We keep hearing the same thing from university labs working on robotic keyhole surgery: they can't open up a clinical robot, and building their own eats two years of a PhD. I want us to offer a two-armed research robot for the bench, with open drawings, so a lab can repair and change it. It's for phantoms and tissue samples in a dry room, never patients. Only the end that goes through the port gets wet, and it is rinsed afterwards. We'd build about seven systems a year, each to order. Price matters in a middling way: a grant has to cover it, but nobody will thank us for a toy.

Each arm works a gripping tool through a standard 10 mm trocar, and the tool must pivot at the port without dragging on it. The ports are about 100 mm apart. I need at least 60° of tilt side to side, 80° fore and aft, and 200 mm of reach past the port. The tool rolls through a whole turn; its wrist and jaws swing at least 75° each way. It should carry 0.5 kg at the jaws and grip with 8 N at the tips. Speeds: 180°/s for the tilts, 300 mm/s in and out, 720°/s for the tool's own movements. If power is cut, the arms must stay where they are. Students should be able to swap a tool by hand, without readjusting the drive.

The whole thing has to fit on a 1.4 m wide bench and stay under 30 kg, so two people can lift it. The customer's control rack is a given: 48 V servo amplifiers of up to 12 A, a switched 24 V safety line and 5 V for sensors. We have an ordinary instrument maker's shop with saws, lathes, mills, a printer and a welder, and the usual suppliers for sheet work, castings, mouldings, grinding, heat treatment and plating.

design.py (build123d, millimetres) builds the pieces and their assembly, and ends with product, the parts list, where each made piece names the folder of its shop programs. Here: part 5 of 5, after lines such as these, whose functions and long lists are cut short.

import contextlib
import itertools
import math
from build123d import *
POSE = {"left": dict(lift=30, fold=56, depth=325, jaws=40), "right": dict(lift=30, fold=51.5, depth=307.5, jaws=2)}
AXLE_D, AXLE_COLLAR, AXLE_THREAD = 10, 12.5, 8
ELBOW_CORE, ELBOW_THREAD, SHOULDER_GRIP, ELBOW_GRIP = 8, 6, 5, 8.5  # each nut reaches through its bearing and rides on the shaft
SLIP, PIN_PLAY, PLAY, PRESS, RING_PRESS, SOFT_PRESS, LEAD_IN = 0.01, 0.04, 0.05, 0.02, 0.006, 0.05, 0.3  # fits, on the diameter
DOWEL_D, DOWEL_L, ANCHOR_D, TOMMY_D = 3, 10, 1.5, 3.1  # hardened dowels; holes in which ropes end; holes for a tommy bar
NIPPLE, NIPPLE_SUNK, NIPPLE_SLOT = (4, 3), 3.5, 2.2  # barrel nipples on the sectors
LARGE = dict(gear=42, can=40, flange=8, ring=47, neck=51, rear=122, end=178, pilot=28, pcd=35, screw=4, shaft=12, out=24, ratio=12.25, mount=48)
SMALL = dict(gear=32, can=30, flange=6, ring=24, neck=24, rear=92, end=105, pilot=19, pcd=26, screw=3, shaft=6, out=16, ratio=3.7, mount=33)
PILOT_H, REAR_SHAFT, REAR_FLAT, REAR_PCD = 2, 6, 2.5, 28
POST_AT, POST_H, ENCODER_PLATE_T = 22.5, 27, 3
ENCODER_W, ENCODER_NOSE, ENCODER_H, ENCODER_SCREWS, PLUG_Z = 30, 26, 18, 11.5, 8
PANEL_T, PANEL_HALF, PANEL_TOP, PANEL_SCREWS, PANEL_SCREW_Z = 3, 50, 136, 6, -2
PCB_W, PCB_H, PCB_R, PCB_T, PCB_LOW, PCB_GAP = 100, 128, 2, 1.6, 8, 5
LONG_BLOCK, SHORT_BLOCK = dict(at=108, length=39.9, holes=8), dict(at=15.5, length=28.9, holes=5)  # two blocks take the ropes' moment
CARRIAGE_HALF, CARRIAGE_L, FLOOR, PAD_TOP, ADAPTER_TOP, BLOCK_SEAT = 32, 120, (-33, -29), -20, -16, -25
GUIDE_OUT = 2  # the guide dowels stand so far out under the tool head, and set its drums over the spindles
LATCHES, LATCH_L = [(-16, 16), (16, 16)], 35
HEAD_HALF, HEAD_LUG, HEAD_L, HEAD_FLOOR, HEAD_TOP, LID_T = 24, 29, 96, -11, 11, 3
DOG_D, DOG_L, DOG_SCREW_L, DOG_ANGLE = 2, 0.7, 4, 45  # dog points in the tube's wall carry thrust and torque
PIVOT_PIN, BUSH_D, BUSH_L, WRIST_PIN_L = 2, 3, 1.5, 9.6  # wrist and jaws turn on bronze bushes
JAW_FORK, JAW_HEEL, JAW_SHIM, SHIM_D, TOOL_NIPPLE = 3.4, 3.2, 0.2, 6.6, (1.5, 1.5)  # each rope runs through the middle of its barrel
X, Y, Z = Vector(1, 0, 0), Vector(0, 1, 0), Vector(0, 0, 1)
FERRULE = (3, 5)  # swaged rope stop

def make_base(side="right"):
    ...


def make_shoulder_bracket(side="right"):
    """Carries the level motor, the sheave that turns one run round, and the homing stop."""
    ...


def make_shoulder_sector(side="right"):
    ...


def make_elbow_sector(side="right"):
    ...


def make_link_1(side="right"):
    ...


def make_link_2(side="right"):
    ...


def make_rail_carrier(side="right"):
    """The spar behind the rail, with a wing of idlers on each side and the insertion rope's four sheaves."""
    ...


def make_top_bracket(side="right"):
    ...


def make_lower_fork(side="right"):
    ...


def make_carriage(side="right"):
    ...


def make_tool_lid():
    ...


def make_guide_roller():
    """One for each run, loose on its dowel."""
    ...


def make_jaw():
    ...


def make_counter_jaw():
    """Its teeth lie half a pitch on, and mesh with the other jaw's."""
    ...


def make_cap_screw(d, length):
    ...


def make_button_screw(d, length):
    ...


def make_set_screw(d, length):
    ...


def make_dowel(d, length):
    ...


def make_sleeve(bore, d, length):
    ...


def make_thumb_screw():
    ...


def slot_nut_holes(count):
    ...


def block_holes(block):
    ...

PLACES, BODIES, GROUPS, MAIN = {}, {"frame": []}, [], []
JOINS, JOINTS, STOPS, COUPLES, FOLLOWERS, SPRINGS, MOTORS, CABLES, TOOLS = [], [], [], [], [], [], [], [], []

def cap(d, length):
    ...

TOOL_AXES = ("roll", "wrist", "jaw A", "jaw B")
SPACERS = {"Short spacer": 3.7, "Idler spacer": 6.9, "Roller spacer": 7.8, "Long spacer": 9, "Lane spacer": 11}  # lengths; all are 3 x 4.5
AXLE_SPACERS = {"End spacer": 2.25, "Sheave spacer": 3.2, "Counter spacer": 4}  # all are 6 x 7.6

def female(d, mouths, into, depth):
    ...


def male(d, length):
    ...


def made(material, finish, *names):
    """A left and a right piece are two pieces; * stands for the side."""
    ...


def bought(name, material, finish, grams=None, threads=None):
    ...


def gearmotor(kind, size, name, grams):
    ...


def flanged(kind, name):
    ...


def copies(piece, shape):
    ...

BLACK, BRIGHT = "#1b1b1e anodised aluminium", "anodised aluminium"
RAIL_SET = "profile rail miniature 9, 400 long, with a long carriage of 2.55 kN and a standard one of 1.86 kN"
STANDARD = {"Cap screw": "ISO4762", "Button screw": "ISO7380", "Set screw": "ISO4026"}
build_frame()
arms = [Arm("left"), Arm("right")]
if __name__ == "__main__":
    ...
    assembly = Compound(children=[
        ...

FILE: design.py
        *copies("Guide dowel", make_dowel(DOWEL_D, HEAD_TOP + LID_T - ADAPTER_TOP + GUIDE_OUT)),  # Guide dowel
        *copies("Roller spacer", make_sleeve(3.05, 4.5, SPACERS["Roller spacer"])),  # Roller spacer
        *copies("Guide roller", make_guide_roller()),  # Guide roller
        *copies("Tool lid", make_tool_lid()),  # Tool lid
        *copies("Latch screw", make_thumb_screw()),  # Latch screw
        *copies("Jaw", make_jaw()),  # Jaw
        *copies("Counter jaw", make_counter_jaw()),  # Counter jaw
        *copies("Jaw shim", make_sleeve(PIVOT_PIN + PLAY, SHIM_D, JAW_SHIM - PLAY)),  # Jaw shim
        *copies("Jaw pin", make_dowel(PIVOT_PIN, 7)),  # Jaw pin
        *copies("Ferrule", make_sleeve(1.3, *FERRULE)),  # Ferrule
        *copies("Barrel nipple", make_dowel(*NIPPLE)),  # Barrel nipple
        *copies("Base right", make_base("right")),  # Base right
        *copies("Shoulder bracket right", make_shoulder_bracket("right")),  # Shoulder bracket right
        *copies("Link 1 right", make_link_1("right")),  # Link 1 right
        *copies("Shoulder sector right", make_shoulder_sector("right")),  # Shoulder sector right
        *copies("Link 2 right", make_link_2("right")),  # Link 2 right
        *copies("Elbow sector right", make_elbow_sector("right")),  # Elbow sector right
        *copies("Rail carrier right", make_rail_carrier("right")),  # Rail carrier right
        *copies("Lower fork right", make_lower_fork("right")),  # Lower fork right
        *copies("Top bracket right", make_top_bracket("right")),  # Top bracket right
        *copies("Carriage right", make_carriage("right")),  # Carriage right
        *copies("Button screw M2.5x6", make_button_screw(2.5, 6)),  # Button screw M2.5x6
        *copies("Button screw M2.5x8", make_button_screw(2.5, 8)),  # Button screw M2.5x8
        *copies("Button screw M3x12", make_button_screw(3, 12)),  # Button screw M3x12
        *copies("Button screw M3x5", make_button_screw(3, 5)),  # Button screw M3x5
        *copies("Button screw M3x6", make_button_screw(3, 6)),  # Button screw M3x6
        *copies("Button screw M3x8", make_button_screw(3, 8)),  # Button screw M3x8
        *copies("Button screw M6x10", make_button_screw(6, 10)),  # Button screw M6x10
        *copies("Button screw M6x12", make_button_screw(6, 12)),  # Button screw M6x12
        *copies("Cap screw M2.5x16", make_cap_screw(2.5, 16)),  # Cap screw M2.5x16
        *copies("Cap screw M2.5x8", make_cap_screw(2.5, 8)),  # Cap screw M2.5x8
        *copies("Cap screw M3x10", make_cap_screw(3, 10)),  # Cap screw M3x10
        *copies("Cap screw M3x12", make_cap_screw(3, 12)),  # Cap screw M3x12
        *copies("Cap screw M3x14", make_cap_screw(3, 14)),  # Cap screw M3x14
        *copies("Cap screw M3x18", make_cap_screw(3, 18)),  # Cap screw M3x18
        *copies("Cap screw M3x25", make_cap_screw(3, 25)),  # Cap screw M3x25
        *copies("Cap screw M3x30", make_cap_screw(3, 30)),  # Cap screw M3x30
        *copies("Cap screw M3x8", make_cap_screw(3, 8)),  # Cap screw M3x8
        *copies("Cap screw M4x12", make_cap_screw(4, 12)),  # Cap screw M4x12
        *copies("Cap screw M4x16", make_cap_screw(4, 16)),  # Cap screw M4x16
        *copies("Cap screw M4x30", make_cap_screw(4, 30)),  # Cap screw M4x30
        *copies("Cap screw M4x35", make_cap_screw(4, 35)),  # Cap screw M4x35
        *copies("Cap screw M4x40", make_cap_screw(4, 40)),  # Cap screw M4x40
        *copies("Cap screw M5x14", make_cap_screw(5, 14)),  # Cap screw M5x14
        *copies("Set screw M2.5x3", make_set_screw(2.5, 3)),  # Set screw M2.5x3
        *copies("Set screw M3x4", make_set_screw(3, 4)),  # Set screw M3x4
        *copies("Set screw M4x5", make_set_screw(4, 5)),  # Set screw M4x5
        *copies("Set screw M5x12", make_set_screw(5, 12)),  # Set screw M5x12
    ])

    PIECES = {
        **made("aluminium 6063-T6", BRIGHT, "Foot bar", "Top bar", "Depth bar", "Post", "Upright", "Corner bracket", "Post bracket"),
        **made("aluminium 6061-T6", BRIGHT, "Mount plate", "Joint pulley", "Roll drum"),
        **made("aluminium 6061-T6", BLACK, "Base *", "Tall large mount", "Short large mount", "Tall small mount", "Short small mount", "Brake mount", "Encoder plate", "Pulley board",
               "Shoulder bracket *", "Board panel", "Socket bracket", "Shoulder sector *", "Elbow sector *", "Link 1 *", "Link 2 *", "Rail carrier *", "Top bracket *", "Lower fork *", "Carriage *",
               "Tool adapter", "Tool keeper", "Tool lid", "Shaft collar"),
        **made("aluminium 6061-T6", "#55555a anodised aluminium", "Link 1 cover", "Link 2 cover"),
        **made("steel C45", "blackened steel", "Large capstan", "Shoulder capstan", "Left shoulder capstan", "Small capstan", "Tension collar", "Large tension collar", "Shoulder tension collar",
               "Left shoulder tension collar", "Shaft nut", "Elbow nut"),
        **made("alloy steel 42CrMo4", "blackened steel", "Shoulder shaft", "Elbow shaft", "Pulley sleeve"),
        **made("bearing steel 100Cr6", "ground steel", "Idler pin", "Pulley race"),
        **made("stainless steel 303", "stainless steel", "Spindle", "Tool drum", "Tool spool", "Rope sheave", "Return sheave", "Thick joint pulley"),
        **made("phosphor bronze", "bronze", "Guide roller", "Wrist sheave", "Wrist idler", "Thrust ring"),
        **made("stainless steel 304", "stainless steel", "Tool shaft", "Clevis", "Wrist link", "Stop ring", "Plunger spring"),
        **made("stainless steel 420", "stainless steel", "Jaw", "Counter jaw", "Plunger", "Wrist stud"),
        **made("acetal (POM)", "black plastic", "Tool head", "Shaft guide"),
        **made("FR4", "green", "Junction board"),
        **{name: {"bought": f"{STANDARD[name.rpartition(' ')[0]]} {name.rpartition(' ')[2]}", "finish": "stainless steel" if "M2.5" in name or name == cap(4, 30) else "blackened steel"} for name in PLACES if name.rpartition(" ")[0] in STANDARD},
        **gearmotor("Large", LARGE, "planetary gearbox 42 mm 12.25:1 on coreless DC motor 40 mm, 48 V 150 W", (40, 150, 130, 340, 140, 20)),
        **gearmotor("Small", SMALL, "planetary gearbox 32 mm 3.7:1 on coreless DC motor 30 mm, 48 V 60 W", (20, 60, 38, 179, 70, 1)),
        **flanged("Main", "flanged ball bearing F6800ZZ 10 x 19 x 5"),
        **flanged("Twin", "ball bearing 6800ZZ 10 x 19 x 5"),
        **flanged("Ear", "flanged ball bearing F6801ZZ 12 x 21 x 5"),
        **flanged("Drum", "flanged ball bearing F6700ZZ 10 x 15 x 4"),
        **flanged("Large capstan", "flanged ball bearing F6802ZZ 15 x 24 x 5"),
        **flanged("Small capstan", "flanged ball bearing F6701ZZ 12 x 18 x 4"),
        **flanged("Spindle", "flanged ball bearing MF105ZZ 5 x 10 x 4"),
        "Pulley bearing": bought("open ball bearing 6700 10 x 15 x 3", "bearing steel", "ground steel", 1.4),
        "Needle bearing": bought("drawn cup needle bearing HK0306, 3 x 6.5 x 6, 0.84 kN static", "bearing steel", "ground steel", 0.8),
        "Return needle bearing": bought("drawn cup needle bearing HK0606, 6 x 10 x 6, 1.22 kN static", "bearing steel", "ground steel", 1.5),
        "Pulley needle bearing": bought("drawn cup needle bearing HK1210, 12 x 16 x 10, 6.2 kN static", "bearing steel", "ground steel", 4.6),
        "Idler": bought("grooved ball bearing rope pulley 3 x 10 x 4", "stainless steel", "stainless steel", 1.4),
        "Return pulley": bought("ball bearing rope pulley 6 x 23 x 4, wide inner ring, 0.44 kN static", "aluminium", "#77777c anodised aluminium", 4),
        "Brake": bought("spring-applied brake 0.3 N m, 24 V 7 W, bore 6, 46 x 25, flange", "mild steel S235", "zinc steel", 177),
        "Brake disc": bought("spring-applied brake 0.3 N m, 24 V 7 W, bore 6, 46 x 25, flange", "steel", "black linings", 13),
        "Encoder": bought("optical encoder 1000 lines with line driver, 5 V 0.4 W, bore 6", "PBT-GF30", "black plastic", 18),
        "Code wheel": bought("optical encoder 1000 lines with line driver, 5 V 0.4 W, bore 6", "aluminium", "aluminium", 2, female(2.5, [(0, 4.5, PLUG_Z)], -Y, 4.5 - REAR_FLAT)),
        "Rail": bought(RAIL_SET, "bearing steel", "ground steel", 152),
        "Rail block": bought(RAIL_SET, "bearing steel", "blackened steel", 26, female(3, block_holes(LONG_BLOCK), -Z, 3)),
        "Short rail block": bought(RAIL_SET, "bearing steel", "ground steel", 16, female(3, block_holes(SHORT_BLOCK), -Z, 3)),
        "Slot nut": bought("T-slot nut, slide-in, slot 6.5, M6", "mild steel", "zinc steel", threads=female(6, [(0, 0, 0)], -Z, 4)),
        "Double slot nut": bought("double T-slot nut, slide-in, slot 6.5, 2 x M6", "mild steel", "zinc steel", threads=female(6, [(x, 0, 0) for x in slot_nut_holes(2)], -Z, 4)),
        "End cap": bought("push-in end cap with barbed peg for 25.4 mm profile", "PA6", "black plastic"),
        "Brake post": bought("male-female hexagon standoff M3 x 27 + 6", "aluminium", "aluminium", threads=male(3, 6) + female(3, [(0, 0, POST_H)], -Z, 6)),
        "Board post": bought("male-female hexagon standoff M3 x 5 + 3", "brass", "brass", threads=male(3, PANEL_T) + female(3, [(0, 0, PCB_GAP)], -Z, PCB_GAP - 0.5)),
        "Latch screw": bought("knurled thumb screw M3 x 35, with collar, head 12 x 7.5", "steel", "blackened steel", threads=male(3, LATCH_L)),
        "Dog screw": bought("socket set screw with short dog point ISO 4028 M3 x 4", "stainless steel", "stainless steel", threads=male(3, DOG_SCREW_L - DOG_L)),
        "Nut M4": {"bought": "ISO4032 M4"},
        "Stop pin": bought("hardened dowel pin 4 m6 x 12, steel, ISO 8734", "hardened steel, 60 HRC", "ground steel"),
        "Sector dowel": bought("hardened dowel pin 3 m6 x 10, steel, ISO 8734", "hardened steel, 60 HRC", "ground steel"),
        "Adapter dowel": bought("hardened dowel pin 3 m6 x 10, steel, ISO 8734", "hardened steel, 60 HRC", "ground steel"),
        "Idler dowel": bought("hardened dowel pin 3 m6 x 24, steel, ISO 8734", "hardened steel, 60 HRC", "ground steel"),
        "Counter axle": bought("hardened dowel pin 6 m6 x 55, steel, ISO 8734", "hardened steel, 60 HRC", "ground steel"),
        "Guide dowel": bought("hardened stainless dowel pin 3 m6 x 32, ISO 8734", "stainless steel 420", "ground steel"),
        "Stop lug": bought("hardened dowel pin 2 m6 x 8, steel, ISO 8734", "hardened steel, 60 HRC", "ground steel"),
        "Plunger pin": bought("slotted spring pin ISO 8752 1.5 x 8, heavy duty, 1.58 kN", "spring steel", "oiled spring steel", 0.066) | {"flexible": True},
        "Wrist pin": bought("hardened, hard-chromed stainless dowel pin 2 x 9.6", "stainless steel 420", "hard chrome"),
        "Jaw pin": bought("hardened, hard-chromed stainless dowel pin 2 x 7", "stainless steel 420", "hard chrome"),
        "Pivot bush": bought("bronze instrument bush 2 x 3 x 1.5", "phosphor bronze", "bronze"),
        "Wrist bush": bought("bronze instrument bush 2 x 3 x 2.5", "phosphor bronze", "bronze"),
        "Jaw shim": bought("shim ring 2 x 6.6 x 0.15", "phosphor bronze", "bronze"),
        "Pulley spacer": bought("bearing spacer ring 10 x 11.6 x 5", "stainless steel", "stainless steel"),
        "Ear spacer": bought("bearing spacer ring 10 x 11.6 x 3", "stainless steel", "stainless steel"),  # chosen in steps of 0.02 to take the end play out of the shoulder
        "Roll spacer": bought("bearing spacer ring 10 x 11.6 x 14", "stainless steel", "stainless steel"),
        "Return axle": bought("ground spacer tube 4.1 x 6 x 16", "hardened steel", "ground steel"),
        "Idler shim": bought("shim ring 3 x 4.5 x 0.5", "stainless steel", "stainless steel"),
        **{name: bought(f"bearing spacer ring 3 x 4.5 x {length}", "stainless steel", "stainless steel") for name, length in SPACERS.items()},
        **{name: bought(f"bearing spacer ring 6 x 7.6 x {length}", "stainless steel", "stainless steel") for name, length in AXLE_SPACERS.items()},
        "Ferrule": bought("swaged stainless stop for 1.2 mm rope, 3 x 5", "stainless steel", "stainless steel"),
        "Barrel nipple": bought("swaged stainless barrel nipple for 1.2 mm rope, 4 x 3", "stainless steel", "stainless steel"),
        "Tool nipple": bought("swaged stainless barrel nipple for 0.6 mm rope, 1.5 x 1.5", "stainless steel", "stainless steel"),
        "Ribbon plug": bought("keyed ribbon plug, 10 ways, 2.54 mm", "PBT-GF30", "#1f5fb0 plastic"),
        "Encoder header": bought("shrouded header 2 x 5, 2.54 mm", "PBT-GF30", "black plastic"),
        "Signal header": bought("shrouded header 2 x 25, 2.54 mm", "PBT-GF30", "#e8e4da plastic"),
        "Power header": bought("keyed power header with plug, 2 x 5, 4.2 mm, 9 A", "PA6", "#e8e4da plastic"),
        "Terminal block": bought("screw terminal block for boards, 2 ways, 5.08 mm pitch, 1.5 mm2, 10 A", "PA6", "#1f6fc0 plastic"),
        "Receptacle": bought("square-flange circular receptacle, shell 18, 23 contacts, 13 A", "aluminium", "nickel", 40),
    }

    for shaft, nut, d in (("Shoulder shaft", "Shaft nut", AXLE_THREAD), ("Elbow shaft", "Elbow nut", ELBOW_THREAD)):
        PIECES[shaft]["threads"], PIECES[nut]["threads"] = [{**male(d, 11)[0], "from": [0, 0, -2]}], female(d, [(0, 0, -1)], -Z, 12)

    product = {
        "name": "Raven II surgical research robot",
        "yearly": 7,
        "pieces": PIECES,
        "bodies": BODIES,
        "joins": JOINS,  # set screws, shaft nuts, the tension collars' screws and the screws and nuts of idlers go in with medium threadlocker
        "joints": JOINTS,
        "stops": STOPS,
        "couples": COUPLES,
        "followers": FOLLOWERS,
        "springs": SPRINGS,
        "drives": MOTORS,
        "tools": TOOLS,
        # Supply, from the rack, through each base's receptacle and signal header:
        #   48 V, 12 A servo amplifiers, limited to 4.5 A, which gives the peaks -> shoulder, elbow and insertion motors: red and black pairs from the terminal blocks
        #   48 V, 6 A servo amplifiers, limited to 3 A, which gives the peaks -> roll, wrist and both jaw motors: red and black pairs from the terminal blocks
        #   24 V, 0.9 A from the safety PLC -> three brakes: blue and black pairs, each with a diode on the board
        #   5 V, 0.6 A from the USB board -> seven encoders, whose lines go to its counters: ten-way ribbons
        # The stop button, pedal and watchdog are wired to the PLC in the rack; it cuts the 48 V and drops the brakes. Mains and fuses stay in the rack.
        # All rope ends are swaged; the stops and balls in capstans, spindles and drums are left undrawn
        "cables": CABLES,
        "order": GROUPS + MAIN,
        "show": [{"move": {"left shoulder": 35, "right shoulder": 45, "left elbow": 20, "right elbow": 15, "left insertion": -40, "right insertion": -30}, "seconds": 1.5},
                 {"move": {"left insertion": 45, "right insertion": 5, "left wrist": 40, "right wrist": -40, "right jaw A": 35, "right jaw B": 35}, "seconds": 1.2},
                 {"move": {"left jaw A": -38, "left jaw B": -38, "right jaw A": 0, "right jaw B": 0}, "seconds": 0.6},
                 {"move": {"left roll": 170, "right roll": -170, "left shoulder": 60, "right shoulder": 10, "left elbow": 45, "right elbow": 40, "left insertion": -20, "right insertion": -60}, "seconds": 1.5},
                 {"move": {f"{side} {axis}": 0 for side in POSE for axis in ("shoulder", "elbow", "insertion", *TOOL_AXES)}, "seconds": 1.5}],
        "spec": {"grams": 23000, "volts": 48},
    }
